A consumer brand in educational toys wants a solar-powered robot kit that children build and rebuild themselves. Parents ask for a toy that needs no batteries. Teachers want children to see how the drive works. One set of parts must give 14 different builds, and the first and most demanding is a six-legged walking beetle. The head is turned by hand toward the sun.

The child puts the kit together at a table without tools, screws or glue, takes it apart again, and runs it outdoors on dry, smooth ground. Nobody will oil it. The child should also be able to make it walk backward.

The brand has the kit made under contract by a moulder of plastic toys. Its toolroom prefers plain two-part tools and charges heavily for side movements. Factory hand labour should stay under three minutes a kit.

| Need | Target or limit |
|---|---|
| Volume | 200,000 kits a year |
| Builds from one kit | 14 |
| Supply in full sun | 1.5 V, 0.15 W, no battery |
| Walking speed in full sun | at least 40 mm/s forward, and able to walk backward |
| Beetle, length | at most 150 mm, head at any setting |
| Beetle, width | at most 105 mm |
| Beetle, mass | at most 80 g |
| Finger load on head or neck | 5 N without damage |
| Force to join or part building pieces | at most 15 N |
| Age and safety | 8 years and over, small parts allowed; EN 71-1 and ASTM F963 |
| Cost, packed, at the factory gate | at most US$5.50 |

# The design

**What 0.15 W has to lift**

The beetle walks by lifting its own body, so mass sets the torque. I aim for 65 g, or 0.64 N. A small 1.5 V motor should give about 0.13 mN m at 3,700 rpm on 70 mA, and 0.2 mN m on the panel's full 100 mA. These are estimates to be tested. I count on half the torque reaching the legs.

The other load case is a finger pressing 5 N on the head. At worst, this puts the whole toy on one front leg, with 5.6 N.

**Legs that simply turn**

Jointed legs driven by cranks look livelier, but every leg adds several rubbing pins and pieces. I use six identical one-piece legs that turn on three axles. Each is 38.2 mm from tip to tip, with two D-shaped lobes. Legs on one axle stand a quarter turn apart, and the middle pair is a quarter turn from the end pairs, so two tripods carry the body in turn.

The axles ride 15.8 to 19.1 mm above the floor. One turn therefore carries the toy about 2π × 17.5 = 110 mm.

The axles are 30 mm apart, so neighbouring legs would collide in one plane. Spreading the axles to 40 mm would still fit the length limit. But the idler between them would then need 30 teeth of module 1, and its tips would pass less than 0.1 mm above the floor. Instead the middle legs stand 10 mm further out, which leaves 5 mm between leg faces and makes the beetle 91.4 mm wide.

**A ratio between two limits**

Walking forward on the lobes, the lever is 8.3 × cos 37° = 6.6 mm, which asks for 0.64 × 6.6 = 4.2 mN m. Backward, on the tips, it is 9.7 mm and 6.2 mN m. With losses to the end axles I estimate 5.5 and 8.1 mN m.

- Backward torque needs a ratio of at least 8.1 / (0.13 × 0.5) = 125.
- Forward speed needs 22 rpm, so at most 3,700 / 22 = 168.

I choose 138. It gives 27 rpm, 49 mm/s and 9 mN m. An 80 g toy would need about 10 mN m backward, so I do not spend the mass allowance.

**Gears a child can see**

A bought gearmotor would save work but hide the lesson. A worm would waste too much of the power in sliding. I use open gears, the first three stages in different colours behind clear covers:

- an 8-tooth motor pinion on a 32-tooth crown gear;
- 10 teeth on 45;
- 9 teeth on 46;
- 16 teeth on 24, down to the middle axle.

The second and third stages both add up to 55 teeth of module 0.4, so both have 11 mm centres and three stages need only two shafts besides the motor's. The crown gear runs loose on the output shaft's round journal. The output gear is pressed on its hexagon against a collar.

A 24 mm solar motor would not fit in the 18.2 mm between the rear cross post and the deck. I take a flat-sided 10 x 8 x 12 mm can. One wall under the deck presses it into its cradle and backs the crown gear, so a single piece sets the depth of the first mesh.

**A body that serves every build**

The leg axles could run in the body's side plates, but these would grow from 38.6 mm to over 60 mm and suit only the beetle. The legs get their own frame: two chassis plates, four equal rails and two cross rods, pinned to the body's lower flanks.

Building pieces are 5 mm thick with 3 mm holes, in the frame on a 5 mm grid. Pins are split, with barbs 0.2 mm high and only 1.2 mm wide. A prong 0.9 mm thick bends 0.2 mm over 4.2 mm: 1.5 × 0.9 × 0.2 / 4.2² = 1.5 % strain, which acetal takes repeatedly.

The axles are linked through 20-tooth idlers between 10-tooth pinions, so all three turn the same way. Each axle is one hexagonal rod, 3 mm across flats, on which gears and sleeves slide. Its journal is 2.8 mm. The finger load on a front leg acts 9.6 mm outside the bearing: 5.6 × 9.6 / 2.16 mm³ = 25 MPa, well below acetal's yield of about 65 MPa. Inside the leg, the axle's tip is slit into two prongs, whose stress still has to be worked out.

**Head, neck and sunlight**

A panel fixed on the body's back could not be aimed. The 31 x 38 mm panel forms the top of the head, on a neck with two friction pivots. The turning legs sweep 98 mm of the length, so the neck is short, 13.5 mm between pivots.

Each lug is slit and springs on a 3.6 mm pin. I estimate slip at 15 N mm for the neck and for the head. Their own weights ask 3 and 2. A head lug bored 0.07 mm under its pin would hold to 30 N mm, but pushing the pin in would take 30 / 1.8 = 17 N, too much for a child. I bore it 0.035 mm under: half the squeeze, so 15 N mm and 15 / 1.8 = 8 N.

**Materials and tools at this volume**

There are 34 moulded shapes, and 200,000 kits a year share the cost of their tools. Pieces of one resin and colour can share a runner.

- ABS makes the structure, legs and head: stiff, cheap and accurate.
- Acetal makes the fine gears, pins and axles, which rub dry or spring.
- Polycarbonate makes the covers, clear and tough enough to bow over a catch.

Thick pieces are cored, walls have draft, and almost every piece comes from a plain two-part or pin-gated tool. Only the neck plug and the face need slides. The output shaft is cold headed and nickel plated; the round shaft is cut wire.

The cost aim rules out ball bearings: the output shaft's hubs and the leg axles run in moulded holes. It also favours repeated pieces, with one leg tool for six legs and one rail tool for four rails.

**Bought parts and wires**

Motor, panel, ring terminals and heat-shrink boots are bought. Short leads join the panel to two coil springs in the head. Each spring presses a ring terminal against the head, and a knob's pin passes through both. Long leads loop freely to 1 mm slots in the deck, which pinch their 1.1 mm insulation. Swapping the rings reverses the motor.

**Building and rebuilding**

The factory presses the output gear and the motor's pinion on their shafts, sticks on the foam pads, and does the soldering, crimping and heat-shrinking. The child then:

1. fills the left plate with shafts, gears, motor and deck;
2. closes the right plate and slides on the covers, which hang on the plates' hooks and hold both plates together;
3. loads the axles and rods into the frame and pins it to the body;
4. pushes on spacers and legs;
5. closes the head and neck, plugs them in, and fits terminals and knobs.

Pins, legs and covers come off again by hand.

**Check against the brief**

| Target | Verdict |
|---|---|
| 200,000 a year | to be tested; the legs alone are 1.2 million mouldings a year, and the number of impressions is still to be set |
| 14 builds | to be tested; only the beetle is worked out here, and the other 13 must follow |
| 1.5 V, 0.15 W | met by the panel's rating, 1.5 V x 100 mA |
| 40 mm/s, and backward | 49 mm/s calculated; to be tested |
| Length 150 mm | met: about 131 mm at full stretch |
| Width 105 mm | met: 91.4 mm |
| Mass 80 g | not shown: 65 g is the aim, and the pieces' masses have yet to be added up |
| 5 N on head or neck | to be tested; the pivots slip in mid-travel, but sideways and against a stop they cannot; 5 N sideways on the visor puts 5 × 59 / 5.3 mm³ = 56 MPa in the neck plug's lug, near acetal's yield even without a notch, so its root must be thicker |
| 15 N joining force | to be tested; the neck's pivots slip at 15 N mm on a 1.8 mm radius, so pushing each pin into its lug takes about 8 N by calculation; the building pins are estimated at 10 N, and all other joints have no figure yet; theirs must be calculated, and for parting too |
| Toy safety | to be tested |
| US$5.50 | not costed; moulded bearings and repeated pieces serve it |
| Three minutes of factory labour | to be tested; it goes on pressing, sticking on pads, soldering, crimping and heat-shrinking |

**Where it is weak**

Walking backward leaves only 9 against 8.1 mN m, and both rest on assumed losses; if the measured ones are higher, the ratio must rise toward 168. The head's light grip lets a knock turn it sooner, and it rests on 0.035 mm between two mouldings: 0.03 mm looser, the head barely holds its own weight; 0.03 mm tighter, its pin takes over 15 N to push in. So this lug must be made springier, like the neck's, which takes 0.09 mm of squeeze. Shade stops the toy. The front cross post is slotted and flattened to let the 45-tooth wheel pass with about 0.6 mm to spare, which weakens it; its strength there needs a sum. The 34 shapes are a large tooling bill, which stays open until the kit is costed; above US$5.50, shapes must be merged.

design.py (build123d, millimetres) builds the pieces and their assembly, and ends with product, the parts list, where each made piece names the folder of its shop programs. Its other words: bodies: what moves as one, the first standing still; joins: how the copies of a body hold; joints: a tree, each at 0 in the pose drawn; holds_by: the pair that keeps a setting, or hand, or load; couples: gears, screws, belts and cables; rolls: how it runs on the floor; springs: their two ends; cables: drawn only; order: each copy with the way it comes from, and how far; show: about six seconds of the product at work; along: threaded on before the wire is fixed; wobbles: wheels off centre; yearly: how many are made in a year; spec: the ratings, loads, sizes and flows of such a product; drives: what moves each axis. Part 1 of 2:

FILE: design.py
"""Solar robot kit, 14 builds in one, put together as the six-legged beetle."""
from math import acos, asin, atan2, cos, degrees, hypot, pi, radians, sin, tan

from build123d import *


# The kit's pin system. Heights are measured from the leg axles; the robot's left is +x and its front is -y.
GRID, BEAM_T = 5, 5
HOLE_D, HOLE_GRIP, CBORE_D, CBORE_DEPTH = 3, 3, 4, 1.2
PLAY, SLIP, SNUG, GAP = 0.2, 0.05, 0.02, 0.2  # running, sliding and close sliding fit, on the diameter or across the flats; end float
TIGHT, SPRUNG, KNOB_TIGHT = 0.02, 0.04, 0.05  # push fits: on a solid seat, on one that is split and gives, and the knobs'
BARB, BARB_L, BARB_W = 0.2, 1.2, 1.2  # a pin's barbs are narrow and ramped both ways, so that it goes in and out by hand
PIN_SLIT, PIN_SLIT_L, SLIT = 1.2, 5.2, 1  # in the pins; in axles, plug and lugs
DRAFT, CORE_DRAFT, LEAD_IN = 1, 0.6, 0.3
RIB, ROOT_ROUND = 1.2, 0.2  # the second is the depth of a gear's rounded root, in modules
ROD_D, SLEEVE_AF, AXLE_AF, TIP_AF = 4, 4.8, 3, 2.4
SOCKET_D, SOCKET_OD, SOCKET_DEPTH = 6, 8.4, 3.2
DIMPLE_D, DIMPLE_DEPTH = 1.6, 0.5  # sinks the pip of a pin gate

# Body
BODY_X, BODY_Y, BODY_BOTTOM = 20, 19.3, 8.5
PLATE_T, BOSS_D, TOP_RIM = 1.8, 5.4, 2.8
BOSS_CORE_D, BOSS_CORE_AT, BOSS_CORE_DEPTH = 1, 1.5, 2.4
TOP_FRONT, TOP_REAR = 48.5, 49.6
HORN = [(-10, 51.8), (-11.5, 49.4)]
NOTCH_R, NOTCH_Z, NOTCH_REAR_Z = 6.2, 54.2, 50.1
POST_Y, POST_Z = 3 * GRID, 3 * GRID
PLATE_HOLES = [(7.3, 28.4), (13.8, 40.2), (11.4, 44.6)]
POST_D, POST_DRAFT, POST_SOCKET_D, POST_JOINT_X = 6.6, 0.5, 8, -10
SPIGOT_D, SPIGOT_L, POST_CORE_D, POST_SLOT, POST_FLAT = 6, 4, 3.7, 2.9, 2.3
FLOOR_T, FLOOR_GAP_X, FLOOR_WINDOW_Y = 1.4, 5, 10
TAB_Z, TAB_W, TAB_X, TAB_T, TAB_L = (15, 43), 4.2, BODY_X - PLATE_T, 1.7, 2.3
HOOK, HOOK_L, COVER_SLIDE, CLICK, CLICK_W = 0.7, 1, 0.8, 0.45, 6  # a cover slides down behind the hooks and clicks under the deck
DECK_Z, DECK_T, DECK_KEY, LEDGE = 36.5, 1.2, 2, 1.6
LEAD_SLOT_W, LEAD_SLOT_Y = 1, 17.6
COVER_X, COVER_DEPTH, COVER_T, COVER_TOP, COVER_CORNER, COVER_BEVEL = 19.6, 2.4, 1.2, 49, 1.5, 0.6
COVER_TOP_NOTCH, COVER_LOW_NOTCH = (10, 7.5, 39.3), (5.2, 3.8, 12.3)  # half-width at the mouth and at the root, height of the root
COVER_SOCKET_Z = 28

# Gearbox: 32/8 x 45/10 x 46/9 = 92 to 1
FINE_M, FINE_BACKLASH, FINE_CLEAR = 0.4, 0.12, 0.16  # the tips clear the roots by more than the bearings' play
MOTOR_TEETH, CROWN_TEETH, CROWN_PINION_TEETH, GREEN_TEETH, GREEN_PINION_TEETH, OUTPUT_TEETH = 8, 32, 10, 45, 9, 46
MOTOR_SHIFT, GREEN_SHIFT, OUTPUT_SHIFT = 0.25, 0.4, 0.45  # of the pinion in each mesh; its wheel has the opposite, and all the backlash
MOTOR_ADDENDUM, PINION_ADDENDUM, WHEEL_ADDENDUM = 1, 0.92, 1.1
OUTPUT_Z, GREEN_ANGLE = 4 * GRID, 149
GEAR_CENTRES = FINE_M * (CROWN_PINION_TEETH + GREEN_TEETH) / 2
GREEN_Y, GREEN_Z = GEAR_CENTRES * cos(radians(GREEN_ANGLE)), OUTPUT_Z + GEAR_CENTRES * sin(radians(GREEN_ANGLE))
WHEEL_T, GREEN_X, GREEN_L, OUTPUT_GEAR_X, GEAR_HUB_D, GEAR_HUB_L = 1.6, 5, 5.5, 8, 5, 3.5
THRUST_D, GEAR_GATE_R = 3.8, 3.6  # the boss behind the crown gear; the gates of the two spur wheels
GEAR_PLAY, HUB_PLAY = 0.07, 0.12  # gears on the steel shafts, hubs in the plates
ROUND_SHAFT_D, ROUND_SHAFT_L, ROUND_SHAFT_X = 1.5, 11, 3.2
OUTPUT_SHAFT_L, SHAFT_AF, JOURNAL_D, JOURNAL_X, SHAFT_COLLAR_D, SHAFT_COLLAR_T = 34, 1.7, 2, -6, 3, 0.7
CROWN_IN, CROWN_OUT, CROWN_T, CROWN_ADDENDUM, CROWN_CLEAR = 6.3, 7.1, 1.2, 0.6, 0.2
HUB_D, HUB_END_X, HUB_COLLAR_D, HUB_COLLAR_T, HUB_SOCKET_DEPTH = 5.5, 23.6, 7.5, 1, 5
HANGER_W, HANGER_T = 5.5, 2.6
WALL_X, WALL_T, WALL_Y, WALL_Z, WALL_RIBS, YOKE_Y = -3.7, 1.8, 16.4, 25.5, (11, 18.5), 3.2  # under the deck; its ribs are placed along the motor
MOTOR_X, MOTOR_TILT, MOTOR_FACE = 2, 40, 8.7  # the motor's axis meets the output axis
MOTOR_D, MOTOR_AF, MOTOR_L, MOTOR_SHAFT_D, MOTOR_BOSS_D, MOTOR_BOSS_L = 10, 8, 12, 1, 4, 0.6  # M10 can
MOTOR_EDGE_R, MOTOR_TAG_X, MOTOR_TAG_L, CRADLE_T = 0.6, 3, 1.4, 1.4
MOTOR_PINION_AT, MOTOR_PINION_L, MOTOR_COLLAR_D, MOTOR_COLLAR_L = 4.4, 3, 4.4, 0.6
PAD_L, PAD_W, PAD_T, PAD_R, PAD_SQUEEZE = 8, 8, 2, 1, 0.6
MOTOR_PAD_AT = (12.2, 30.5)
CROWN_ROOT_X = MOTOR_X - FINE_M * (MOTOR_TEETH / 2 + MOTOR_SHIFT + MOTOR_ADDENDUM) - CROWN_CLEAR
CROWN_BACK_X = CROWN_ROOT_X - CROWN_T

# Leg drive: 24/16 from the gearbox to the middle axle, 138 to 1 in all
COARSE_M, COARSE_SHIFT, COARSE_BACKLASH = 1, 0.25, 0.15
AXLE_TEETH, IDLER_TEETH = 10, 20
DRIVE_TEETH, DRIVEN_TEETH, DRIVE_SHIFT = 16, 24, 0.4
IDLER_Y = COARSE_M * (AXLE_TEETH + IDLER_TEETH) / 2
AXLE_Y = 2 * IDLER_Y
DRIVE_X, DRIVE_W, DRIVE_WEB = -13.3, 3, 1.5  # clear of the tip of a pin in any hole of the right plate
WHEEL_HUB_D, WHEEL_GATE_R = 7.6, 2.7
PINION_X, PINION_FLANGE_D, PINION_FLANGE_T, PINION_W, PINION_HUB_D, PINION_HUB_END = -2.4, 13, 1.2, 3, 6.8, 3
PINION_BEVEL = (1.4, 5)  # the teeth taper from this far off the flange to this radius
JAW_D, JAW_L = 10.2, 4
IDLER_X, IDLER_W, IDLER_FLANGE_D, IDLER_FLANGE_T, IDLER_HUB_D = -0.9, 3, 21.8, 2.2, 7
IDLER_HOLES, IDLER_HOLE_D, IDLER_HOLE_AT = 6, 2.4, 5.4
COUPLING_AF, COUPLING_L, HEX_STEP = 7, 7.6, 4
FORK_D, FORK_L, FORK_SLOT, FORK_SLOT_L, FORK_CORE_D = 7, 8, 2.4, 6.5, 5.1
FORK_TIGHT, FORK_GRIP = 0.08, 1.5  # the prongs' tips
ROD_SEGMENTS, GROOVE_W, GROOVE_DEPTH = 7, 0.7, 0.35
ROD_PITCH = 2 * BODY_X / ROD_SEGMENTS
RING_D, RING_MOUTH, RING_GROOVES = 6.4, 3.3, (1.5 * ROD_PITCH, -0.5 * ROD_PITCH)
RING_BEAD_AT = RING_GROOVES[0] - (IDLER_X + IDLER_W + IDLER_FLANGE_T + GAP)
RING_L = RING_BEAD_AT + IDLER_X - GAP - RING_GROOVES[1]
COLLAR_D, LONG_COLLAR_D, COLLAR_T, SPACER_GRIP = 6.6, 5.6, 1.2, 3

# Frame
FRAME_X = BODY_X + BEAM_T
RAIL_L, RAIL_H, RAIL_THICK_L, RAIL_POCKET, RAIL_POCKET_DEPTH = 37.2, 11.8, 22, (3.3, 9.8), 3.4
CHASSIS_Y, CHASSIS_BOTTOM, CHASSIS_TOP, EAR_Y, EAR_TOP = 18.8, -3.5, 9.8, 10.8, 18.2
LAP_STEP = (6.7, 3.2)
PIN_HEAD_DEPTH, RAIL_PIN_HEAD_L, TAB_CBORE = 2, 5.2, 0.7
RAIL_PIN_WAIST = (3.5, 0.7, 3.7)  # across, from and to

# Legs
LEG_TIP, LEG_TIP_R, LOBE_CENTRE, LEG_RIM, LEG_WEB, LEG_HUB_D = 16.1, 3, 8.3, 1.1, 1, 6
LOBE_R = LEG_TIP + LEG_TIP_R - LOBE_CENTRE
LEG_WINDOW, LEG_CBORE = (7, -2.5, 5.8), 0.6
TIP_HEAD_D, TIP_HEAD_W, TIP_SLIT_L = 2.9, 1.2, 5
TIP_SLITS = {0: SLIT, 30: 0.8}  # by the turn of the hexagon: narrower between its flats, to leave prongs that fill
END_LEG_X, MIDDLE_LEG_X = 33.2, 43.2
# At this angle the lobes of one tripod and the tips of the other touch the floor together.
STANCE = degrees(atan2(LEG_TIP, LOBE_CENTRE) - asin((LOBE_R - LEG_TIP_R) / hypot(LEG_TIP, LOBE_CENTRE)))
AXLE_HEIGHT = LOBE_CENTRE * sin(radians(STANCE)) + LOBE_R

# Neck
PLUG_D, PLUG_T, PLUG_LUG_T, HEAD_LUG_T, NECK_STANDOFF = 14.2, 1.6, 2.2, 4.4, 5.8
NECK_L, NECK_RISE, NECK_X, KNUCKLE_D, KNUCKLE_X, LUG_R = 13.5, 20, 4.7, 4.5, 8.5, 2.8
NECK_PIN_D, NECK_SPIGOT_D = 3.6, 2.4
NECK_RELIEF_D, NECK_POCKET = 2 * LUG_R + 0.7, 1
# Each lug is slit to a C that springs on its pin, at about 1% of strain or less. Neck and head both slip at about 15 N mm; their weights ask 3 and 2.
PLUG_BORE, HEAD_BORE = NECK_PIN_D - 0.09, NECK_PIN_D - 0.035  # the head's lug is wider and stiffer, so it is squeezed less
PLUG_BARB, PLUG_BARB_W = 0.15, 1.6
NECK_BELLY = [(3, -3.2), (5.7, -4.3), (7.3, -4.3), (10.5, -3)]
NECK_Y = -(BODY_Y + COVER_DEPTH + NECK_STANDOFF)

# Head, about the axis of the ears: x across, y rearward along the panel, z square to it
HEAD_TILT, HEAD_PIVOT = 11.3, (12, -5)
HEAD_X, HEAD_TOP, HEAD_WALL, HEAD_BEVEL = 18.5, 10.4, 1.2, (2.2, 1.7)
LID_T, VISOR_Y, VISOR_EDGE_Z, VISOR_RIBS, VISOR_WALL_Z = 1.4, -26.7, 9.3, (2.8, 12.1), 7.4
SKIRT = [(-26.1, 7.8), (-13.3, 5.5), (-10.4, -1.3), (-8, -1.3), (-6.5, 0), (10.9, 0), (16.4, 8.4)]
CHIN_Y, CHIN_R, NAPE = -10.5, 5.7, [(12, -1.6), (17, -0.2), (20.4, 4.4)]
EYE_X, EYE_Z, EYE_Y, EYE_D, LENS_D, LENS_DEPTH, EYE_ROOT = 8.15, 2, -20, 10.4, 8.4, 1.4, 1.2
EAR_D, EAR_END_X, EAR_STUB_D, EAR_STUB_X, EAR_DISC_D = 12.2, 23.2, 10, 21.4, 8
KNOB_AXIS, KNOB_D, KNOB_END_X, KNOB_STUB_D, KNOB_STUB_X, KNOB_PIN_D, KNOB_PIN_X = (20.6, 8.4), 8.4, 22.7, 6, 20.9, 2.4, 11
ARCH_D, ARCH_X, ARCH_STEP_X, OUTER_ARCH_X, TERMINAL_X = 8.4, 12.3, (6.8, 9.2), 16.3, 14.9
PANEL_W, PANEL_L, PANEL_Y, PANEL_BOARD_T, PANEL_MARGIN = 31, 38, -3.5, 1, 1.1
PANEL_PROUD, CELL_SEAM = 0.5, (0.8, 0.1)
PANEL_PAD_Y = 5  # between ears and knobs, so that the pad spreads the split stubs in all four caps
SPRING_D, SPRING_WIRE, SPRING_X, SPRING_FREE, SPRING_COILS = 4.4, 0.35, 8, 9.5, 7
TERMINAL_OD, TERMINAL_ID, TERMINAL_T, TERMINAL_RISE = 5.4, 3, 0.4, 24  # ring terminal for an M2.5 stud
BOOT_D, BOOT_FROM, BOOT_TO, LEAD_D = 3.6, 4.6, 8.4, 1.1
PANEL_LEAD_D, LEAD_WAY_X, COIL_R = 0.8, 3, (SPRING_D - SPRING_WIRE) / 2
SPRING_L = TERMINAL_X - TERMINAL_T - SPRING_X
LID_Z = HEAD_TOP - LID_T


def polar(radius, angle):
    return radius * cos(radians(angle)), radius * sin(radians(angle))


def slope(length, angle=DRAFT):
    return length * tan(radians(angle))


def level(z, down=False):
    """A sketch plane at height z; facing down, its y runs the other way."""
    return Plane((0, 0, z), x_dir=(1, 0, 0), z_dir=(0, 0, -1 if down else 1))


def outline(points, radius=0):
    with BuildSketch() as sketch:
        area = sum(a[0] * b[1] - a[1] * b[0] for a, b in zip(points, points[1:] + points[:1]))
        Polygon(*(points if area > 0 else points[::-1]), align=None)
        if radius:
            fillet(sketch.vertices(), radius)
    return sketch.sketch


def oblong(x0, x1, y0, y1, radius=0):
    return outline([(x0, y0), (x1, y0), (x1, y1), (x0, y1)], radius)


def disc(d, at=(0, 0)):
    with BuildSketch() as sketch:
        with Locations(at):
            Circle(d / 2)
    return sketch.sketch


def hexagon(af, turn=0):
    return outline([polar(af / 2 / cos(pi / 6), turn + 60 * k) for k in range(6)])


def prism(sketch, z0, z1, draft=0):
    """The sketch, drawn at z0 and carried up or down to z1, narrowing by the draft."""
    with BuildPart() as part:
        extrude(Pos(0, 0, z0) * (sketch if z1 > z0 else mirror(sketch, Plane.XY, mode=Mode.PRIVATE)), abs(z1 - z0), dir=(0, 0, 1 if z1 > z0 else -1), taper=draft)
    return part.part


def turned(profile):
    """A profile of (radius, z) revolved about z."""
    with BuildPart() as part:
        revolve(Plane.XZ * outline(profile), Axis.Z)
    return part.part


def peg(d, z0, z1, draft=0, lead=0):
    """A round post from z0 to z1, with draft and a chamfer at its tip."""
    way, tip = (1 if z1 > z0 else -1), d / 2 - slope(abs(z1 - z0), draft)
    end = [(tip, z1 - way * lead), (tip - lead, z1)] if lead else [(tip, z1)]
    return turned([(0, z0), (d / 2, z0), *end, (0, z1)])


def bore(d, z0, z1, draft=0):
    """A hole from its chamfered mouth at z0 to z1."""
    way = 1 if z1 > z0 else -1
    return turned([(0, z0), (d / 2 + LEAD_IN, z0), (d / 2, z0 + way * LEAD_IN), (d / 2 - slope(abs(z1 - z0), draft), z1), (0, z1)])


def hex_bore(af, z0, z1, turn=0):
    """A hexagonal socket from its countersunk mouth at z0 to z1."""
    way, corner = (1 if z1 > z0 else -1), af / 2 / cos(pi / 6) + 0.05
    with BuildPart() as part:
        add(prism(hexagon(af, turn), z0, z1))
        add(turned([(0, z0), (corner, z0), (0, z0 + way * corner)]))
    return part.part


def pin_hole(z0, z1, low=CBORE_DEPTH, high=CBORE_DEPTH):
    """The kit's hole, with a counterbore of the given depth at each end. Past its gripping length it opens out with draft."""
    r, wide = HOLE_D / 2, CBORE_D / 2
    spare = max(z1 - z0 - low - high - HOLE_GRIP, 0) if bool(low) != bool(high) else 0

    def mouth(z, way, depth):
        if depth:
            return [(wide, z), (wide - slope(depth, 2), z + way * depth), (r + LEAD_IN / 2, z + way * depth), (r, z + way * (depth + LEAD_IN / 2))]
        return [(r + slope(spare), z), (r, z + way * spare)] if spare else [(r, z)]

    return turned([(0, z0), *mouth(z0, 1, low), *mouth(z1, -1, high)[::-1], (0, z1)])


def half_tooth(module, teeth, shift, backlash, radius):
    """Half the angle that a 20 degree involute tooth takes up at that radius."""
    alpha, pitch = radians(20), module * teeth / 2
    there = acos(min(pitch * cos(alpha) / radius, 1))
    return degrees((pi / 2 + 2 * shift * tan(alpha)) / teeth - backlash / 2 / pitch + tan(alpha) - alpha - tan(there) + there)


def gear(module, teeth, shift, backlash, addendum=1.0, dedendum=1.25):
    """A spur gear's outline, with a tooth on +x and rounded roots."""
    pitch = module * teeth / 2
    root, tip = pitch - module * (dedendum - shift), pitch + module * (addendum + shift)
    neck = root + ROOT_ROUND * module
    foot = max(neck, pitch * cos(radians(20)))
    flank = [(r, half_tooth(module, teeth, shift, backlash, r)) for r in (foot, (foot + tip) / 2, tip)]
    step, edges = 360 / teeth, []
    for k in range(teeth):
        rise, fall = ([polar(r, k * step + way * half) for r, half in flank] for way in (-1, 1))
        before, after, following = (polar(neck, k * step + angle) for angle in (-flank[0][1], flank[0][1], step - flank[0][1]))
        edges += [Edge.make_three_point_arc(*rise), Edge.make_line(rise[2], fall[2]), Edge.make_three_point_arc(*fall[::-1]), Edge.make_three_point_arc(after, polar(root, (k + 0.5) * step), following)]
        if foot > neck:
            edges += [Edge.make_line(before, rise[0]), Edge.make_line(fall[0], after)]
    return Sketch([Face(Wire(edges))])


def fine_pinion(teeth, shift):
    return gear(FINE_M, teeth, shift, 0, PINION_ADDENDUM, WHEEL_ADDENDUM + FINE_CLEAR / FINE_M)


def fine_wheel(teeth, shift):
    return gear(FINE_M, teeth, -shift, FINE_BACKLASH, WHEEL_ADDENDUM, PINION_ADDENDUM + FINE_CLEAR / FINE_M)


def dimple(radius, z=0, way=1):
    """For a gate on +y, sunk that way into the face at height z."""
    return Pos(0, radius) * peg(DIMPLE_D, z, z + way * DIMPLE_DEPTH, 10)


def coarse_wheel(teeth, shift, addendum, z):
    """A wheel of the leg drive from z up, dished on top."""
    with BuildPart() as wheel:
        add(prism(gear(COARSE_M, teeth, shift, COARSE_BACKLASH, addendum), z, z + DRIVE_W))
        add(prism(disc(COARSE_M * (teeth + 2 * shift - 2.5) - 2 * DRIVE_WEB), z + DRIVE_W, z + DRIVE_WEB, 3), mode=Mode.SUBTRACT)
    return wheel.part


def twin_boss(width, z0, z1):
    """One boss round two holes that lie a grid apart on x, with two small cores at its waist."""
    with BuildSketch() as oval:
        SlotCenterToCenter(GRID, width)
    with BuildPart() as boss:
        add(prism(oval.sketch, z0, z1, DRAFT))
        with Locations((0, BOSS_CORE_AT), (0, -BOSS_CORE_AT)):
            add(peg(BOSS_CORE_D, z1, z1 + (BOSS_CORE_DEPTH if z0 > z1 else -BOSS_CORE_DEPTH), CORE_DRAFT), mode=Mode.SUBTRACT)
    return boss.part


def across(sketch, x0, x1):
    """A sketch of (y, z) carried along x."""
    with BuildPart() as part:
        extrude(Plane.YZ.offset(x0) * sketch, x1 - x0, dir=(1, 0, 0))
    return part.part


def along(sketch, y0, y1):
    """A sketch of (x, z) carried along y."""
    with BuildPart() as part:
        extrude(Plane.XZ.offset(-y0) * sketch, y1 - y0, dir=(0, 1, 0))
    return part.part


# ---------------------------------------------------------------- body
def side_plate(rear):
    """What both side plates share: outer face on z = 0, the inside toward +z, the robot's rear toward x = rear."""
    def on_notch(z, way):
        return rear * way * (NOTCH_R**2 - (NOTCH_Z - z) ** 2) ** 0.5, z

    horn = [(rear * y, z) for y, z in HORN]
    with BuildPart() as plate:
        with BuildSketch() as face:
            with BuildLine():
                Polyline(on_notch(horn[0][1], -1), *horn, (-rear * BODY_Y, TOP_FRONT), (-rear * BODY_Y, BODY_BOTTOM), (rear * BODY_Y, BODY_BOTTOM), (rear * BODY_Y, TOP_REAR), on_notch(NOTCH_REAR_Z, 1))
                ThreePointArc(on_notch(NOTCH_REAR_Z, 1), (0, NOTCH_Z - NOTCH_R), on_notch(horn[0][1], -1))
            make_face()
        extrude(amount=PLATE_T, dir=(0, 0, 1))
        with BuildSketch(level(PLATE_T)):  # rim along the top edge
            add(face.sketch)
            with Locations((0, -RIB - LEAD_IN)):
                add(face.sketch, mode=Mode.SUBTRACT)
        extrude(amount=TOP_RIM - PLATE_T, dir=(0, 0, 1))
        holes = [(way * y, z) for y, z in PLATE_HOLES for way in (1, -1)]
        single, (low_y, low_z), (high_y, high_z) = PLATE_HOLES
        for way in (1, -1):
            add(Pos(way * single[0], single[1]) * peg(BOSS_D, PLATE_T, BEAM_T, DRAFT))
            with Locations(Pos(way * (low_y + high_y) / 2, (low_z + high_z) / 2) * Rot(0, 0, degrees(atan2(high_z - low_z, way * (high_y - low_y))))):
                add(twin_boss(BOSS_D, PLATE_T, BEAM_T))
        with Locations(*holes):
            add(pin_hole(0, BEAM_T, high=0), mode=Mode.SUBTRACT)
        with Locations((0, OUTPUT_Z)):
            add(bore(HUB_D + HUB_PLAY, PLATE_T, 0), mode=Mode.SUBTRACT)
        # groove, ledge and key for the deck
        add(prism(oblong(-BODY_Y, BODY_Y, DECK_Z, DECK_Z + DECK_T + 0.1), PLATE_T, BEAM_T), mode=Mode.SUBTRACT)
        add(prism(oblong(-BODY_Y + RIB, BODY_Y - RIB, DECK_Z - RIB, DECK_Z), PLATE_T, PLATE_T + LEDGE))
        add(prism(oblong(-DECK_KEY / 2, DECK_KEY / 2, DECK_Z, DECK_Z + DECK_T), PLATE_T, PLATE_T + LEDGE))
        # tabs for the covers, each with a hook on top
        root, throat, tip = BODY_Y - 2, BODY_Y + TAB_L - HOOK_L, BODY_Y + TAB_L
        low, high = -TAB_W / 2, TAB_W / 2
        hook = [(root, low), (tip - 0.2, low), (tip, low + 0.2), (tip, high - 0.2), (tip - 0.2, high), (throat + 0.15, high), (throat, high - 0.2), (throat, high - HOOK), (root, high - HOOK)]
        for z in TAB_Z:
            for way in (1, -1):
                add(prism(outline([(way * y, z + w) for y, w in hook]), PLATE_T, PLATE_T + TAB_T))
    return plate.part


def floor_strip(y0, y1):
    reach = BODY_X - FLOOR_GAP_X
    return prism(oblong(y0, y1, BODY_BOTTOM, BODY_BOTTOM + FLOOR_T), PLATE_T, reach, CORE_DRAFT)


def post_hole(end):
    """The hole for a body pin, and behind it the wider core in which the pin's barbs spring out."""
    return [bore(HOLE_D, 0, HOLE_GRIP), peg(POST_CORE_D + 2 * slope(end - HOLE_GRIP, POST_DRAFT), end, HOLE_GRIP, POST_DRAFT)]


def make_left_plate():
    shoulder, seat = BODY_X - POST_JOINT_X, BODY_X - MOTOR_X
    cheek, end = MOTOR_AF / 2 - slope(seat - MOTOR_D / 2 - PLATE_T, CORE_DRAFT) + 0.05, MOTOR_FACE + MOTOR_L
    with BuildPart() as plate:
        add(side_plate(-1))
        add(floor_strip(-BODY_Y, BODY_Y))
        with Locations((POST_Y, POST_Z), (-POST_Y, POST_Z)):
            add(peg(POST_D, PLATE_T, shoulder, POST_DRAFT))
            add(peg(SPIGOT_D + TIGHT, shoulder, shoulder + SPIGOT_L, POST_DRAFT, LEAD_IN / 2))
            add(post_hole(shoulder + SPIGOT_L), mode=Mode.SUBTRACT)
        # the front post is open and flattened where the green gear passes
        with Locations(Pos(POST_Y, POST_Z) * Rot(0, 0, degrees(atan2(GREEN_Z - POST_Z, -GREEN_Y - POST_Y)))):
            start, tip = BODY_X - GREEN_X - WHEEL_T - 1, shoulder + SPIGOT_L
            wide = POST_SLOT / 2 + slope(tip - start, POST_DRAFT)
            add(prism(oblong(0, POST_D, -wide, wide), tip, start, POST_DRAFT), mode=Mode.SUBTRACT)
            flat = POST_FLAT - slope(tip - start, POST_DRAFT)
            add(prism(oblong(flat, POST_D, -POST_D / 2, POST_D / 2), tip, start, POST_DRAFT), mode=Mode.SUBTRACT)
        with BuildPart(mode=Mode.PRIVATE) as shaft_seat:  # relieved for the tip of a pin in the hole beside it
            top = BODY_X - GREEN_X - GREEN_L - GAP
            add(Pos(-GREEN_Y, GREEN_Z) * peg(ROUND_SHAFT_D + 2.8, PLATE_T, top, DRAFT))
            add(Pos(*PLATE_HOLES[0]) * peg(CBORE_D, top, PLATE_T, CORE_DRAFT), mode=Mode.SUBTRACT)
        add(shaft_seat.part)
        with Locations((-GREEN_Y, GREEN_Z)):
            add(bore(ROUND_SHAFT_D - TIGHT, top, BODY_X - ROUND_SHAFT_X - ROUND_SHAFT_L), mode=Mode.SUBTRACT)
        # motor cradle: two cheeks, a saddle, and a spine that ends in the rear stop
        with BuildPart(mode=Mode.PRIVATE) as cradle:
            saddle, bed = MOTOR_FACE + 5, seat - MOTOR_D / 2
            for way in (1, -1):
                add(prism(oblong(MOTOR_FACE + 1.6, end - 3.7, way * cheek, way * (cheek + CRADLE_T)), PLATE_T, seat + 1, CORE_DRAFT))
            add(prism(oblong(saddle - CRADLE_T / 2, saddle + CRADLE_T / 2, -cheek - 0.6, cheek + 0.6), PLATE_T, bed + 1.5, CORE_DRAFT))
            add(prism(oblong(saddle, end + 0.5, -CRADLE_T / 2, CRADLE_T / 2), PLATE_T, bed + 0.2, CORE_DRAFT))
            add(prism(oblong(end - 0.1, end + CRADLE_T - 0.1, -1.5, 1.5), PLATE_T, bed + 1.6, CORE_DRAFT))
            add(Pos(0, 0, seat) * Rot(0, 90, 0) * peg(MOTOR_D, MOTOR_FACE, end) & prism(oblong(0, end, -MOTOR_AF / 2, MOTOR_AF / 2), 0, 2 * seat), mode=Mode.SUBTRACT)
        with Locations(Pos(0, OUTPUT_Z) * Rot(0, 0, 180 - MOTOR_TILT)):
            add(cradle.part)
    return plate.part


PUSHER_X = WALL_X - WALL_T + slope(DECK_Z - MOTOR_PAD_AT[1], CORE_DRAFT) - PAD_T + PAD_SQUEEZE
YOKE_X = WALL_X - slope(DECK_Z - OUTPUT_Z - THRUST_D / 2, CORE_DRAFT)  # where the crown gear bears on the deck


def make_right_plate():
    mouth = BODY_X + POST_JOINT_X
    with BuildPart() as plate:
        add(side_plate(1))
        add(floor_strip(-BODY_Y, -FLOOR_WINDOW_Y))
        add(floor_strip(FLOOR_WINDOW_Y, BODY_Y))
        with Locations((POST_Y, POST_Z), (-POST_Y, POST_Z)):
            add(peg(POST_SOCKET_D, PLATE_T, mouth, CORE_DRAFT))
            add(bore(SPIGOT_D, mouth, mouth - SPIGOT_L, POST_DRAFT), mode=Mode.SUBTRACT)  # its floor sets the body's width
            add(post_hole(mouth - SPIGOT_L), mode=Mode.SUBTRACT)
        with Locations(MOTOR_PAD_AT):  # carries the pad
            add(prism(oblong(-2, 2, -0.8, 0.8), PLATE_T, BODY_X + PUSHER_X, CORE_DRAFT))
            for at in (-2, 2):
                add(prism(oblong(at - 0.8, at + 0.8, -3, 3), PLATE_T, BODY_X + PUSHER_X, CORE_DRAFT))
    return plate.part


def make_deck():
    half = BODY_X - PLATE_T - GAP
    with BuildPart() as deck:
        with BuildSketch():
            add(oblong(-half, half, -BODY_Y, BODY_Y, 0.5))
            with Locations(*[(MOTOR_X + way * MOTOR_TAG_X, BODY_Y) for way in (1, -1)]):  # slots that pinch the leads and relieve the motor's tags
                SlotCenterToCenter(2 * (BODY_Y - LEAD_SLOT_Y), LEAD_SLOT_W, rotation=90, mode=Mode.SUBTRACT)
            with Locations((half, 0), (-half, 0)):
                Rectangle(2 * LEDGE + GAP, DECK_KEY + 0.1, mode=Mode.SUBTRACT)
        extrude(amount=DECK_T)
        add(peg(SOCKET_OD, 0, DECK_T - SOCKET_DEPTH, DRAFT))
        # the hanger takes the round shaft's end and keeps the green gear on it
        drop, face = GREEN_Z - DECK_Z, GREEN_X - GAP + slope(DECK_Z - GREEN_Z, CORE_DRAFT)
        add(prism(oblong(face - HANGER_T - 0.2, face, GREEN_Y - HANGER_W / 2, GREEN_Y + HANGER_W / 2), 0, drop - 1.2, CORE_DRAFT))
        with BuildSketch(Plane.YZ.offset(face)):
            with Locations((GREEN_Y, drop - 2)):
                SlotCenterToCenter(4, ROUND_SHAFT_D + SLIP, rotation=90)
        extrude(amount=ROUND_SHAFT_X - GAP - face, mode=Mode.SUBTRACT)
        # The pad presses this wall's ribs on the motor, and the motor into its cradle. The teeth push the crown gear back against the wall's yoke,
        # so the one wall sets the depth of their mesh, and the output shaft floats through the crown gear without moving it
        add(prism(oblong(WALL_X - WALL_T, WALL_X, -YOKE_Y, WALL_Y), 0, WALL_Z - DECK_Z, CORE_DRAFT))
        add(prism(oblong(WALL_X - WALL_T, WALL_X, -YOKE_Y, YOKE_Y), 0, OUTPUT_Z - THRUST_D / 2 - DECK_Z, CORE_DRAFT))
        with BuildSketch(Plane.YZ.offset(WALL_X)):
            with Locations((0, OUTPUT_Z - DECK_Z - 2)):
                SlotCenterToCenter(4, JOURNAL_D + 2 * GAP, rotation=90)
        extrude(amount=-WALL_T, mode=Mode.SUBTRACT)
        for at in WALL_RIBS:
            y, z = polar(at, MOTOR_TILT)
            drop = OUTPUT_Z + z - DECK_Z
            add(prism(oblong(WALL_X - WALL_T / 2, MOTOR_X - MOTOR_D / 2 + slope(-drop, CORE_DRAFT), y - RIB / 2, y + RIB / 2), 0, WALL_Z + 0.5 - DECK_Z, CORE_DRAFT))
        # a finger in front of the motor's top edge keeps it against its stop
        edge_y, edge_z = (a + b for a, b in zip(polar(MOTOR_FACE, MOTOR_TILT), polar(MOTOR_AF / 2, MOTOR_TILT + 90)))
        drop = OUTPUT_Z + edge_z - DECK_Z
        back = edge_y - 0.05 + slope(-drop, CORE_DRAFT)
        add(prism(oblong(MOTOR_X - 1, MOTOR_X + 3, back - RIB, back), 0, drop - 0.6, CORE_DRAFT))
        add(bore(SOCKET_D, DECK_T, drop - 1), mode=Mode.SUBTRACT)
    return deck.part


def cover_outline(inset):
    (top_mouth, top_root, top_z), (low_mouth, low_root, low_z) = COVER_TOP_NOTCH, COVER_LOW_NOTCH
    half = [(low_root, low_z), (low_mouth, BODY_BOTTOM), (COVER_X - COVER_CORNER, BODY_BOTTOM), (COVER_X, BODY_BOTTOM + COVER_CORNER), (COVER_X, COVER_TOP - 0.8), (COVER_X - 0.8, COVER_TOP), (top_mouth, COVER_TOP), (top_root, top_z)]
    with BuildSketch() as sketch:
        add(outline(half + [(-x, z) for x, z in half[::-1]]))
        if inset:
            offset(amount=-inset, kind=Kind.INTERSECTION)
    return sketch.sketch


def make_cover():
    """Rim on z = 0, outer face at COVER_DEPTH."""
    inside = COVER_DEPTH - COVER_T
    with BuildPart() as cover:
        extrude(cover_outline(0), COVER_DEPTH, dir=(0, 0, 1))
        chamfer(cover.faces().sort_by(Axis.Z)[-1].edges(), COVER_BEVEL)
        extrude(cover_outline(RIB), inside, dir=(0, 0, 1), mode=Mode.SUBTRACT)
        with Locations(*[Pos(way * POST_Y, COVER_SOCKET_Z - GRID / 2) * Rot(0, 0, 90) for way in (1, -1)]):
            add(twin_boss(BOSS_D + 0.4, inside, COVER_DEPTH - BEAM_T))
        with Locations(*[(way * POST_Y, COVER_SOCKET_Z - k * GRID) for way in (1, -1) for k in (0, 1)]):
            add(pin_hole(COVER_DEPTH - BEAM_T, COVER_DEPTH, low=0), mode=Mode.SUBTRACT)
        with Locations((0, COVER_SOCKET_Z)):
            add(peg(SOCKET_OD, inside, COVER_DEPTH - SOCKET_DEPTH, DRAFT))
            add(bore(SOCKET_D, COVER_DEPTH, COVER_DEPTH - SOCKET_DEPTH), mode=Mode.SUBTRACT)
        for z in TAB_Z:  # framed windows, each with a ledge for its tab's hook
            low, high, x0, x1 = z - TAB_W / 2 - COVER_SLIDE - 0.1, z + TAB_W / 2 + 0.1, TAB_X - TAB_T - 1, TAB_X + 0.1
            for way in (1, -1):
                add(prism(oblong(way * (x0 - RIB), way * (COVER_X - RIB + 0.1), low - RIB, high + RIB), 0, inside))
                add(prism(oblong(way * x0, way * x1, low, high - HOOK - 0.05), 0, COVER_DEPTH), mode=Mode.SUBTRACT)
                add(prism(oblong(way * x0, way * x1, low, high), TAB_L - HOOK_L - 0.1, COVER_DEPTH), mode=Mode.SUBTRACT)
        # the cover bows to let this catch over the deck's edge
        top = DECK_Z - 0.05
        add(across(outline([(top, inside), (top, 0), (top - 0.6 * CLICK, -CLICK), (top - 0.8, -CLICK), (top - RIB, inside)]), -CLICK_W / 2, CLICK_W / 2))
    return cover.part


# ---------------------------------------------------------------- gearbox
def make_motor():
    """Front face on z = 0, shaft toward -z; the flats face along y."""
    with BuildPart() as motor:
        with BuildSketch():
            Circle(MOTOR_D / 2)
            Rectangle(MOTOR_D, MOTOR_AF, mode=Mode.INTERSECT)
        extrude(amount=MOTOR_L)
        fillet(motor.faces().sort_by(Axis.Z)[-1].edges(), MOTOR_EDGE_R)
        add(peg(MOTOR_BOSS_D, 0, -MOTOR_BOSS_L))
        add(peg(MOTOR_SHAFT_D + 0.06, -MOTOR_BOSS_L, MOTOR_L - 1), mode=Mode.SUBTRACT)
        with Locations((MOTOR_TAG_X, 0), (-MOTOR_TAG_X, 0)):
            add(prism(oblong(-0.15, 0.15, -0.7, 0.7), MOTOR_L, MOTOR_L + MOTOR_TAG_L))
    return motor.part


def make_motor_shaft():
    with BuildPart() as shaft:
        add(peg(MOTOR_SHAFT_D, MOTOR_L - 1.1, MOTOR_PINION_AT - MOTOR_FACE, lead=0.1))
    return shaft.part


def make_motor_pinion():
    with BuildPart() as pinion:
        extrude(gear(FINE_M, MOTOR_TEETH, MOTOR_SHIFT, 0, MOTOR_ADDENDUM), MOTOR_PINION_L, dir=(0, 0, 1))
        add(peg(MOTOR_COLLAR_D, MOTOR_PINION_L, MOTOR_PINION_L + MOTOR_COLLAR_L))
        add(bore(MOTOR_SHAFT_D - TIGHT, MOTOR_PINION_L + MOTOR_COLLAR_L, 0), mode=Mode.SUBTRACT)
    return pinion.part


def crown_section(radius):
    """The section of a crown tooth at that radius: the rack that the motor pinion rolls on there."""
    rolling = radius * MOTOR_TEETH / CROWN_TEETH
    lean = tan(acos(FINE_M * MOTOR_TEETH / 2 * cos(radians(20)) / rolling))
    half = pi * radius / CROWN_TEETH - rolling * radians(half_tooth(FINE_M, MOTOR_TEETH, MOTOR_SHIFT, 0, rolling)) - FINE_BACKLASH / 2
    pitch_z, high = MOTOR_X - CROWN_ROOT_X - rolling, FINE_M * (MOTOR_ADDENDUM + MOTOR_SHIFT + CROWN_ADDENDUM) + CROWN_CLEAR
    foot, tip = min(half + lean * pitch_z, pi * radius / CROWN_TEETH - 0.12), half - lean * (high - pitch_z)
    return Plane.YZ.offset(radius) * outline([(-foot, CROWN_T), (foot, CROWN_T), (tip, CROWN_T + high), (-tip, CROWN_T + high)])


def make_crown_gear():
    """Back on z = 0. Its pinion ends short of the shaft's collar, wherever the shaft floats."""
    top, boss = OUTPUT_GEAR_X - SHAFT_COLLAR_T - 2 * GAP - CROWN_BACK_X, YOKE_X - CROWN_BACK_X
    with BuildPart() as crown:
        add(peg(2 * CROWN_OUT + 0.1, 0, CROWN_T))
        with BuildPart(mode=Mode.PRIVATE) as tooth:
            loft([crown_section(CROWN_IN), crown_section(CROWN_OUT)], ruled=True)
        with PolarLocations(0, CROWN_TEETH):
            add(tooth.part)
        add(prism(fine_pinion(CROWN_PINION_TEETH, GREEN_SHIFT), CROWN_T, top))
        add(peg(THRUST_D, 0, boss, DRAFT))
        add(peg(JOURNAL_D + GEAR_PLAY, boss, top), mode=Mode.SUBTRACT)
    return crown.part


def make_green_gear():
    with BuildPart() as green:
        add(prism(fine_wheel(GREEN_TEETH, GREEN_SHIFT), 0, WHEEL_T))
        add(prism(fine_pinion(GREEN_PINION_TEETH, OUTPUT_SHIFT), WHEEL_T, GREEN_L))
        add(peg(ROUND_SHAFT_D + GEAR_PLAY, 0, GREEN_L), mode=Mode.SUBTRACT)
        add(dimple(GEAR_GATE_R), mode=Mode.SUBTRACT)
    return green.part


def make_output_gear():
    """Pressed on at the factory, countersink first, up to the shaft's collar."""
    with BuildPart() as wheel:
        add(prism(fine_wheel(OUTPUT_TEETH, OUTPUT_SHIFT), 0, WHEEL_T))
        add(peg(GEAR_HUB_D, WHEEL_T, GEAR_HUB_L, DRAFT))
        add(hex_bore(SHAFT_AF - TIGHT, 0, GEAR_HUB_L), mode=Mode.SUBTRACT)
        add(dimple(GEAR_GATE_R), mode=Mode.SUBTRACT)
    return wheel.part


def output_shaft_profile():
    """As (radius, z), before the flats: a stem at each end, the crown gear's journal, and the collar."""
    end, stem, collar = OUTPUT_SHAFT_L / 2, SHAFT_AF / 2 / cos(pi / 6), OUTPUT_GEAR_X - SHAFT_COLLAR_T
    return [(0, -end), (stem - LEAD_IN, -end), (stem, LEAD_IN - end), (stem, JOURNAL_X), (JOURNAL_D / 2, JOURNAL_X), (JOURNAL_D / 2, collar),
            (SHAFT_COLLAR_D / 2, collar), (SHAFT_COLLAR_D / 2, OUTPUT_GEAR_X), (stem, OUTPUT_GEAR_X), (stem, end - LEAD_IN), (stem - LEAD_IN, end), (0, end)]


SHAFT_FLATS = ((-OUTPUT_SHAFT_L / 2, JOURNAL_X), (OUTPUT_GEAR_X, OUTPUT_SHAFT_L / 2))


def make_output_shaft():
    """The hexagons' corners lie inside the journal, so that the crown gear passes over them."""
    with BuildPart() as shaft:
        add(turned(output_shaft_profile()))
        for start, end in SHAFT_FLATS:
            add(prism(disc(2 * JOURNAL_D) - hexagon(SHAFT_AF), start, end), mode=Mode.SUBTRACT)
    return shaft.part


def make_round_shaft():
    with BuildPart() as shaft:
        add(peg(ROUND_SHAFT_D, 0, ROUND_SHAFT_L))
        chamfer(shaft.edges().filter_by(GeomType.CIRCLE), LEAD_IN)
    return shaft.part


HUB_COLLAR_Z, HUB_SEAT_Z = HUB_END_X - BODY_X + PLATE_T + GAP, HUB_END_X - OUTPUT_SHAFT_L / 2


def hub(length, collar_end):
    """Outer end on z = 0, with a socket for the kit's rods. It slides on the shaft's hexagon and is kept between the shaft's end and the plate."""
    with BuildPart() as part:
        add(peg(HUB_D, HUB_COLLAR_Z, 0, 0.5, LEAD_IN))
        add(peg(HUB_COLLAR_D, collar_end, HUB_COLLAR_Z, DRAFT))
        add(peg(GEAR_HUB_D, collar_end, length, CORE_DRAFT))
        add(hex_bore(AXLE_AF + SNUG, 0, HUB_SOCKET_DEPTH), mode=Mode.SUBTRACT)
        add(peg(AXLE_AF + 0.6, 0, 1), mode=Mode.SUBTRACT)
    return part.part


def make_output_hub():
    length = HUB_END_X - OUTPUT_GEAR_X - GEAR_HUB_L - GAP
    with BuildPart() as part:
        add(hub(length, HUB_COLLAR_Z + HUB_COLLAR_T))
        add(hex_bore(SHAFT_AF + SNUG, length, HUB_SEAT_Z), mode=Mode.SUBTRACT)
    return part.part


DRIVE_HUB_TEETH_Z = HUB_END_X + DRIVE_X


def make_drive_hub():
    length = DRIVE_HUB_TEETH_Z + DRIVE_W
    with BuildPart() as part:
        add(coarse_wheel(DRIVE_TEETH, DRIVE_SHIFT, 1, DRIVE_HUB_TEETH_Z))
        add(hub(length, DRIVE_HUB_TEETH_Z))
        add(hex_bore(SHAFT_AF + SNUG, length, HUB_SEAT_Z), mode=Mode.SUBTRACT)
    return part.part


def make_foam_pad():
    with BuildPart() as pad:
        extrude(oblong(-PAD_L / 2, PAD_L / 2, -PAD_W / 2, PAD_W / 2, PAD_R), PAD_T)
    return pad.part


# ---------------------------------------------------------------- frame
def make_chassis_plate():
    """Inner face on z = 0. The rails' tabs lie in the laps at both ends."""
    half = [(CHASSIS_Y, CHASSIS_BOTTOM), (CHASSIS_Y, EAR_TOP), (EAR_Y, EAR_TOP), (EAR_Y, CHASSIS_TOP)]
    lap_y, lap_top, mid = AXLE_Y - RAIL_L / 2 - 0.1, GRID / 2 + RAIL_H / 2 + 0.1, BEAM_T / 2
    with BuildPart() as plate:
        add(prism(outline(half + [(-y, z) for y, z in half[::-1]]), mid, BEAM_T, DRAFT))
        fillet([edge for edge in plate.edges() if abs(edge.tangent_at().Z) > 0.9], 1.2)
        mirror(about=level(mid))
        for way in (1, -1):
            lap = [(LAP_STEP[0], CHASSIS_BOTTOM - 1), (CHASSIS_Y + 1, CHASSIS_BOTTOM - 1), (CHASSIS_Y + 1, lap_top), (lap_y, lap_top), (lap_y, LAP_STEP[1]), LAP_STEP]
            add(prism(outline([(way * y, z) for y, z in lap], 0.5), mid, BEAM_T), mode=Mode.SUBTRACT)
            with Locations((way * IDLER_Y, 0), (way * IDLER_Y, GRID), (way * (IDLER_Y - GRID), 0)):
                add(pin_hole(0, mid, low=0, high=0.6), mode=Mode.SUBTRACT)
            with Locations((way * POST_Y, POST_Z)):
                add(pin_hole(0, BEAM_T, low=0, high=0), mode=Mode.SUBTRACT)
            with BuildSketch(level(BEAM_T)):
                with Locations((way * POST_Y, POST_Z + GRID / 2)):
                    SlotCenterToCenter(GRID, ROD_D + PLAY, rotation=90)
            extrude(amount=-PIN_HEAD_DEPTH, mode=Mode.SUBTRACT)
            # cored from the inner face
            core = [(3.2, CHASSIS_BOTTOM + RIB), (LAP_STEP[0] - RIB, CHASSIS_BOTTOM + RIB), (LAP_STEP[0] - RIB, LAP_STEP[1] + RIB), (lap_y - RIB, LAP_STEP[1] + RIB), (lap_y - RIB, CHASSIS_TOP - RIB), (3.2, CHASSIS_TOP - RIB)]
            add(prism(outline([(way * y, z) for y, z in core]), 0, BEAM_T - 2, DRAFT), mode=Mode.SUBTRACT)
            add(prism(oblong(way * (EAR_Y + RIB), way * (CHASSIS_Y - RIB), lap_top + RIB, POST_Z - 3, 0.4), 0, BEAM_T - 2, DRAFT), mode=Mode.SUBTRACT)
        with Locations((0, 0), (0, GRID)):
            add(pin_hole(0, BEAM_T), mode=Mode.SUBTRACT)
    return plate.part


def make_rail():
    """The same from both faces: half a turn about y gives the same piece."""
    top, cell = BEAM_T / 2, (RAIL_H - 2 * RIB - 2) / 3
    with BuildPart() as rail:
        with BuildPart(mode=Mode.PRIVATE) as half:
            add(prism(oblong(-RAIL_THICK_L / 2, RAIL_L / 2, -RAIL_H / 2, RAIL_H / 2, 1), 0, top, DRAFT))
            chamfer(half.faces().sort_by(Axis.Z)[-1].edges(), 0.4)
        turns = [Rot(0, 0, 0), Rot(0, 180, 0)]
        for turn in turns:
            add(turn * half.part)
        for turn in turns:
            for k in (-1, 0, 1):
                add(turn * prism(oblong(-RAIL_POCKET[1], -RAIL_POCKET[0], k * (cell + 1) - cell / 2, k * (cell + 1) + cell / 2), top, top - RAIL_POCKET_DEPTH, DRAFT), mode=Mode.SUBTRACT)
            add(turn * prism(oblong(-RAIL_POCKET[1], -RAIL_POCKET[0], -RAIL_H / 2 + RIB, RAIL_H / 2 - RIB), top, top - 0.6), mode=Mode.SUBTRACT)
            for z in (GRID / 2, -GRID / 2):
                add(turn * Pos(IDLER_Y, z) * pin_hole(0, top, low=0.5, high=TAB_CBORE), mode=Mode.SUBTRACT)
        with Locations((0, GRID / 2), (0, -GRID / 2)):
            add(pin_hole(-top, top), mode=Mode.SUBTRACT)
    return rail.part


def groove(z, r=ROD_D / 2):
    return [(r, z - GROOVE_W / 2), (r - GROOVE_DEPTH, z - GROOVE_W / 4), (r - GROOVE_DEPTH, z + GROOVE_W / 4), (r, z + GROOVE_W / 2)]


def slit(tip, length, width):
    """Splits a tip at that height into two prongs, which bend along x."""
    with BuildPart() as part:
        with BuildSketch(Plane.XZ):
            with Locations((0, tip)):
                SlotOverall(2 * length, width, rotation=90)
        extrude(amount=ROD_D, both=True)
    return part.part


def snap_shank(z0, catch):
    """A shank from z0 whose split tip springs out behind a hole that ends at catch. Where it is solid it slides in the hole; the prongs swell and grip."""
    r, solid, sprung, tip = HOLE_D / 2, (HOLE_D - SLIP) / 2, (HOLE_D + SPRUNG) / 2, catch + BARB_L
    with BuildPart() as shank:
        add(turned([(0, z0), (solid, z0), (solid, tip - PIN_SLIT_L), (sprung, catch), (r + BARB, catch + BARB), (r + BARB, catch + BARB + 0.15), (r - 0.15, tip), (0, tip)]))
        for way in (1, -1):
            add(prism(oblong(-ROD_D, ROD_D, way * BARB_W / 2, way * ROD_D), catch, tip), mode=Mode.SUBTRACT)
        add(slit(tip, PIN_SLIT_L, PIN_SLIT), mode=Mode.SUBTRACT)
    return shank.part

RAIL_CATCH = BEAM_T - TAB_CBORE - LEAD_IN / 2 + 0.05  # from the chassis plate's inner face to the floor of the rail's counterbore


def make_body_pin():
    r = ROD_D / 2
    with BuildPart() as pin:
        add(turned([(0, -PIN_HEAD_DEPTH), (r - LEAD_IN, -PIN_HEAD_DEPTH), (r, LEAD_IN - PIN_HEAD_DEPTH), *groove(0.2 - PIN_HEAD_DEPTH / 2), (r, 0), (0, 0)]))
        add(snap_shank(0, BEAM_T - PIN_HEAD_DEPTH + HOLE_GRIP + 0.05))
    return pin.part


def make_rail_pin():
    r, (waist, start, end) = ROD_D / 2, RAIL_PIN_WAIST
    with BuildPart() as pin:
        add(turned([(0, -RAIL_PIN_HEAD_L), (r - LEAD_IN, -RAIL_PIN_HEAD_L), (r, LEAD_IN - RAIL_PIN_HEAD_L), (r, -end), (waist / 2, 0.1 - end), (waist / 2, -start - LEAD_IN), (r, -start), (r, 0), (0, 0)]))
        add(snap_shank(0, RAIL_CATCH))
    return pin.part


def make_cross_rod():
    grooves = [point for k in range(ROD_SEGMENTS // 2) for point in groove((k + 0.5) * ROD_PITCH)]
    with BuildPart() as rod:
        add(turned([(0, 0), (ROD_D / 2, 0), *grooves, (ROD_D / 2, BODY_X), (0, BODY_X)]))
        add(snap_shank(BODY_X, BODY_X + RAIL_CATCH))
        mirror(about=Plane.XY)
    return rod.part


def make_ring():
    """An open ring that clips sideways on the cross rod, with a bead on z = 0 for the rod's groove."""
    r, ends = ROD_D / 2 + 0.03, (-RING_BEAD_AT, RING_L - RING_BEAD_AT)
    with BuildPart() as ring:
        for end in ends:
            add(peg(RING_D, 0, end, CORE_DRAFT))
        for end in ends:
            jaw = RING_MOUTH / 2 + slope(abs(end), CORE_DRAFT)
            mouth = [(jaw, 0), (jaw, 1.7), (jaw + 1.4, RING_D / 2 + 0.5)]
            add(prism(outline(mouth + [(-x, y) for x, y in mouth[::-1]]), end, 0, CORE_DRAFT), mode=Mode.SUBTRACT)
        low, high = ((r + slope(abs(end), CORE_DRAFT), end) for end in ends)
        add(turned([(0, ends[0]), low, *groove(0, r), high, (0, ends[1])]), mode=Mode.SUBTRACT)
    return ring.part


def make_idler():
    top = IDLER_W + IDLER_FLANGE_T
    with BuildPart() as idler:
        add(prism(gear(COARSE_M, IDLER_TEETH, -COARSE_SHIFT, COARSE_BACKLASH), 0, IDLER_W))
        add(peg(IDLER_FLANGE_D, IDLER_W, top, DRAFT, LEAD_IN))
        r0, r1 = IDLER_HUB_D / 2, COARSE_M * (IDLER_TEETH / 2 - 2.8)
        add(turned([(r0, 0), (r1, 0), (r1 - 0.1, 2.4), (r0 + 0.1, 2.4)]), mode=Mode.SUBTRACT)
        add(turned([(r0, top), (r1 + 0.6, top), (r1 + 0.4, top - 1.2), (r0 + 0.1, top - 1.2)]), mode=Mode.SUBTRACT)
        add(bore(ROD_D + PLAY, top, 0), mode=Mode.SUBTRACT)
        with PolarLocations(IDLER_HOLE_AT, IDLER_HOLES):
            add(peg(IDLER_HOLE_D, 0, top), mode=Mode.SUBTRACT)
    return idler.part


# ---------------------------------------------------------------- axles and legs
def axle(leg_x, tip_turns):
    """Along z: a hexagon between two journals, and a smaller one at each end, the two a twelfth of a turn apart. Gears, sleeves and legs slide on; the flats drive them."""
    shoulder, start, end = BODY_X - GAP, leg_x - BEAM_T / 2 - SPACER_GRIP, leg_x + BEAM_T / 2
    r, wide, catch = TIP_AF / 2, TIP_HEAD_D / 2, end - LEG_CBORE - 0.2
    head = [(0, catch), (r, catch), (wide, catch + wide - r), (wide, catch + wide - r + 0.1), (r - 0.1, end), (0, end)]
    with BuildPart() as part:
        extrude(hexagon(AXLE_AF), shoulder, both=True)  # one rod runs through all the sleeves
        for way, turn in zip((1, -1), tip_turns):
            add(peg(HOLE_D - PLAY, way * shoulder, way * start))
            with BuildPart(mode=Mode.PRIVATE) as tip:
                add(prism(hexagon(TIP_AF, turn), way * start, way * end))
                add(peg(HOLE_D - PLAY, way * start, way * end, lead=0.4), mode=Mode.INTERSECT)
                add(turned([(x, way * z) for x, z in head]) & prism(oblong(-wide - 1, wide + 1, -TIP_HEAD_W / 2, TIP_HEAD_W / 2), way * start, way * end))
                add(slit(way * end, TIP_SLIT_L, TIP_SLITS[turn]), mode=Mode.SUBTRACT)  # slit, so that its head springs through the leg's hub
            add(tip.part)
    return part.part


def make_end_axle():
    return axle(END_LEG_X, (0, 30))


def make_middle_axle():
    return axle(MIDDLE_LEG_X, (30, 0))


def make_axle_pinion():
    top = PINION_HUB_END - PINION_X
    with BuildPart() as pinion:
        add(peg(PINION_FLANGE_D, PINION_FLANGE_T, 0, lead=LEAD_IN))
        add(prism(gear(COARSE_M, AXLE_TEETH, COARSE_SHIFT, COARSE_BACKLASH, 0.9), PINION_FLANGE_T, PINION_FLANGE_T + PINION_W))
        wide, end = PINION_FLANGE_D / 2, PINION_FLANGE_T + PINION_W
        add(turned([(wide, PINION_FLANGE_T + PINION_BEVEL[0]), (wide, end), (PINION_BEVEL[1], end)]), mode=Mode.SUBTRACT)
        add(peg(PINION_HUB_D, end, top, lead=LEAD_IN))
        with BuildSketch(mode=Mode.PRIVATE) as jaws:  # each jaw lies round a corner of the coupling, with the same draft, and drives it
            Circle(JAW_D / 2)
            add(hexagon(COUPLING_AF - 2 * slope(COUPLING_L, CORE_DRAFT) + SNUG), mode=Mode.SUBTRACT)
            add(outline([(0, 0), polar(JAW_D, -37), polar(JAW_D, 45)]) + outline([(0, 0), polar(JAW_D, 143), polar(JAW_D, 225)]), mode=Mode.INTERSECT)
        for jaw in jaws.faces():
            add(prism(Sketch([jaw]), 0, -JAW_L, CORE_DRAFT))
        add(bore(AXLE_AF / cos(pi / 6) + SLIP, 0, top), mode=Mode.SUBTRACT)  # round: the axle's corners only centre it
    return pinion.part


SLEEVE_L = PINION_X - COUPLING_L + BODY_X - GAP
AXLE_WHEEL_TEETH_Z = DRIVE_X + BODY_X - GAP


def make_axle_wheel():
    """On the middle axle, in the hex sleeve's place."""
    with BuildPart() as wheel:
        add(coarse_wheel(DRIVEN_TEETH, -DRIVE_SHIFT, 0.9, AXLE_WHEEL_TEETH_Z))
        add(peg(COLLAR_D, AXLE_WHEEL_TEETH_Z, 0, DRAFT))
        add(peg(WHEEL_HUB_D, AXLE_WHEEL_TEETH_Z, SLEEVE_L, DRAFT))
        add(dimple(WHEEL_GATE_R, SLEEVE_L, -1), mode=Mode.SUBTRACT)
        add(hex_bore(AXLE_AF + SLIP, SLEEVE_L, 0), mode=Mode.SUBTRACT)
    return wheel.part


def make_hex_sleeve():
    with BuildPart() as sleeve:
        add(prism(hexagon(SLEEVE_AF + 0.2), HEX_STEP, 0, CORE_DRAFT))
        add(prism(hexagon(SLEEVE_AF - 0.1), HEX_STEP, SLEEVE_L, CORE_DRAFT))
        add(hex_bore(AXLE_AF + SLIP, SLEEVE_L, 0), mode=Mode.SUBTRACT)
    return sleeve.part


def make_coupling():
    with BuildPart() as coupling:
        add(prism(hexagon(COUPLING_AF), 0, COUPLING_L, CORE_DRAFT))
        chamfer(coupling.faces().sort_by(Axis.Z)[-1].edges(), LEAD_IN)
        add(hex_bore(AXLE_AF + SLIP, COUPLING_L, 0), mode=Mode.SUBTRACT)
    return coupling.part


def make_fork_sleeve():
    """A collet: its three prongs spring on the axle's flats, and keep the pinion's jaws on the coupling."""
    length = BODY_X - GAP - PINION_HUB_END
    with BuildPart() as sleeve:
        add(peg(FORK_D, FORK_L, 0, CORE_DRAFT, LEAD_IN))
        add(prism(hexagon(SLEEVE_AF + 0.2), FORK_L, length, CORE_DRAFT))
        with BuildSketch(mode=Mode.PRIVATE) as slot:
            add(oblong(0, FORK_D, -FORK_SLOT / 2, FORK_SLOT / 2))
            Circle(FORK_CORE_D / 2, mode=Mode.SUBTRACT)
        with PolarLocations(0, 3, start_angle=30):
            add(prism(slot.sketch, 0, FORK_SLOT_L, CORE_DRAFT), mode=Mode.SUBTRACT)
            wide = SLIT / 2 + slope(FORK_SLOT_L, CORE_DRAFT)
            add(prism(oblong(0, FORK_D, -wide, wide), 0, FORK_SLOT_L, CORE_DRAFT), mode=Mode.SUBTRACT)
        add(hex_bore(AXLE_AF - FORK_TIGHT, 0, FORK_GRIP), mode=Mode.SUBTRACT)
        add(prism(hexagon(AXLE_AF + SLIP + 2 * slope(length - FORK_GRIP, 0.5)), length, FORK_GRIP, 0.5), mode=Mode.SUBTRACT)
    return sleeve.part


def spacer(leg_x, collar):
    length = leg_x - BEAM_T / 2 - FRAME_X - GAP
    with BuildPart() as part:
        add(peg(collar, COLLAR_T, 0, lead=LEAD_IN))
        add(prism(hexagon(SLEEVE_AF), COLLAR_T, length, CORE_DRAFT))
        add(hex_bore(TIP_AF + SLIP, length - SPACER_GRIP, length), mode=Mode.SUBTRACT)
        add(bore(HOLE_D + 2 * slope(length - SPACER_GRIP, 0.5), 0, length - SPACER_GRIP, 0.5), mode=Mode.SUBTRACT)
        with BuildSketch(level(length)):  # crossed slots let the axle's head through unbent, at either end
            with PolarLocations(0, 2, angular_range=180):
                Rectangle(2 * HOLE_D, TIP_HEAD_W + SLIP)
            Circle(HOLE_D / 2, mode=Mode.INTERSECT)
        extrude(amount=-SPACER_GRIP, mode=Mode.SUBTRACT)
    return part.part


def make_collar_spacer():
    return spacer(END_LEG_X, COLLAR_D)


def make_long_spacer():
    return spacer(MIDDLE_LEG_X, LONG_COLLAR_D)
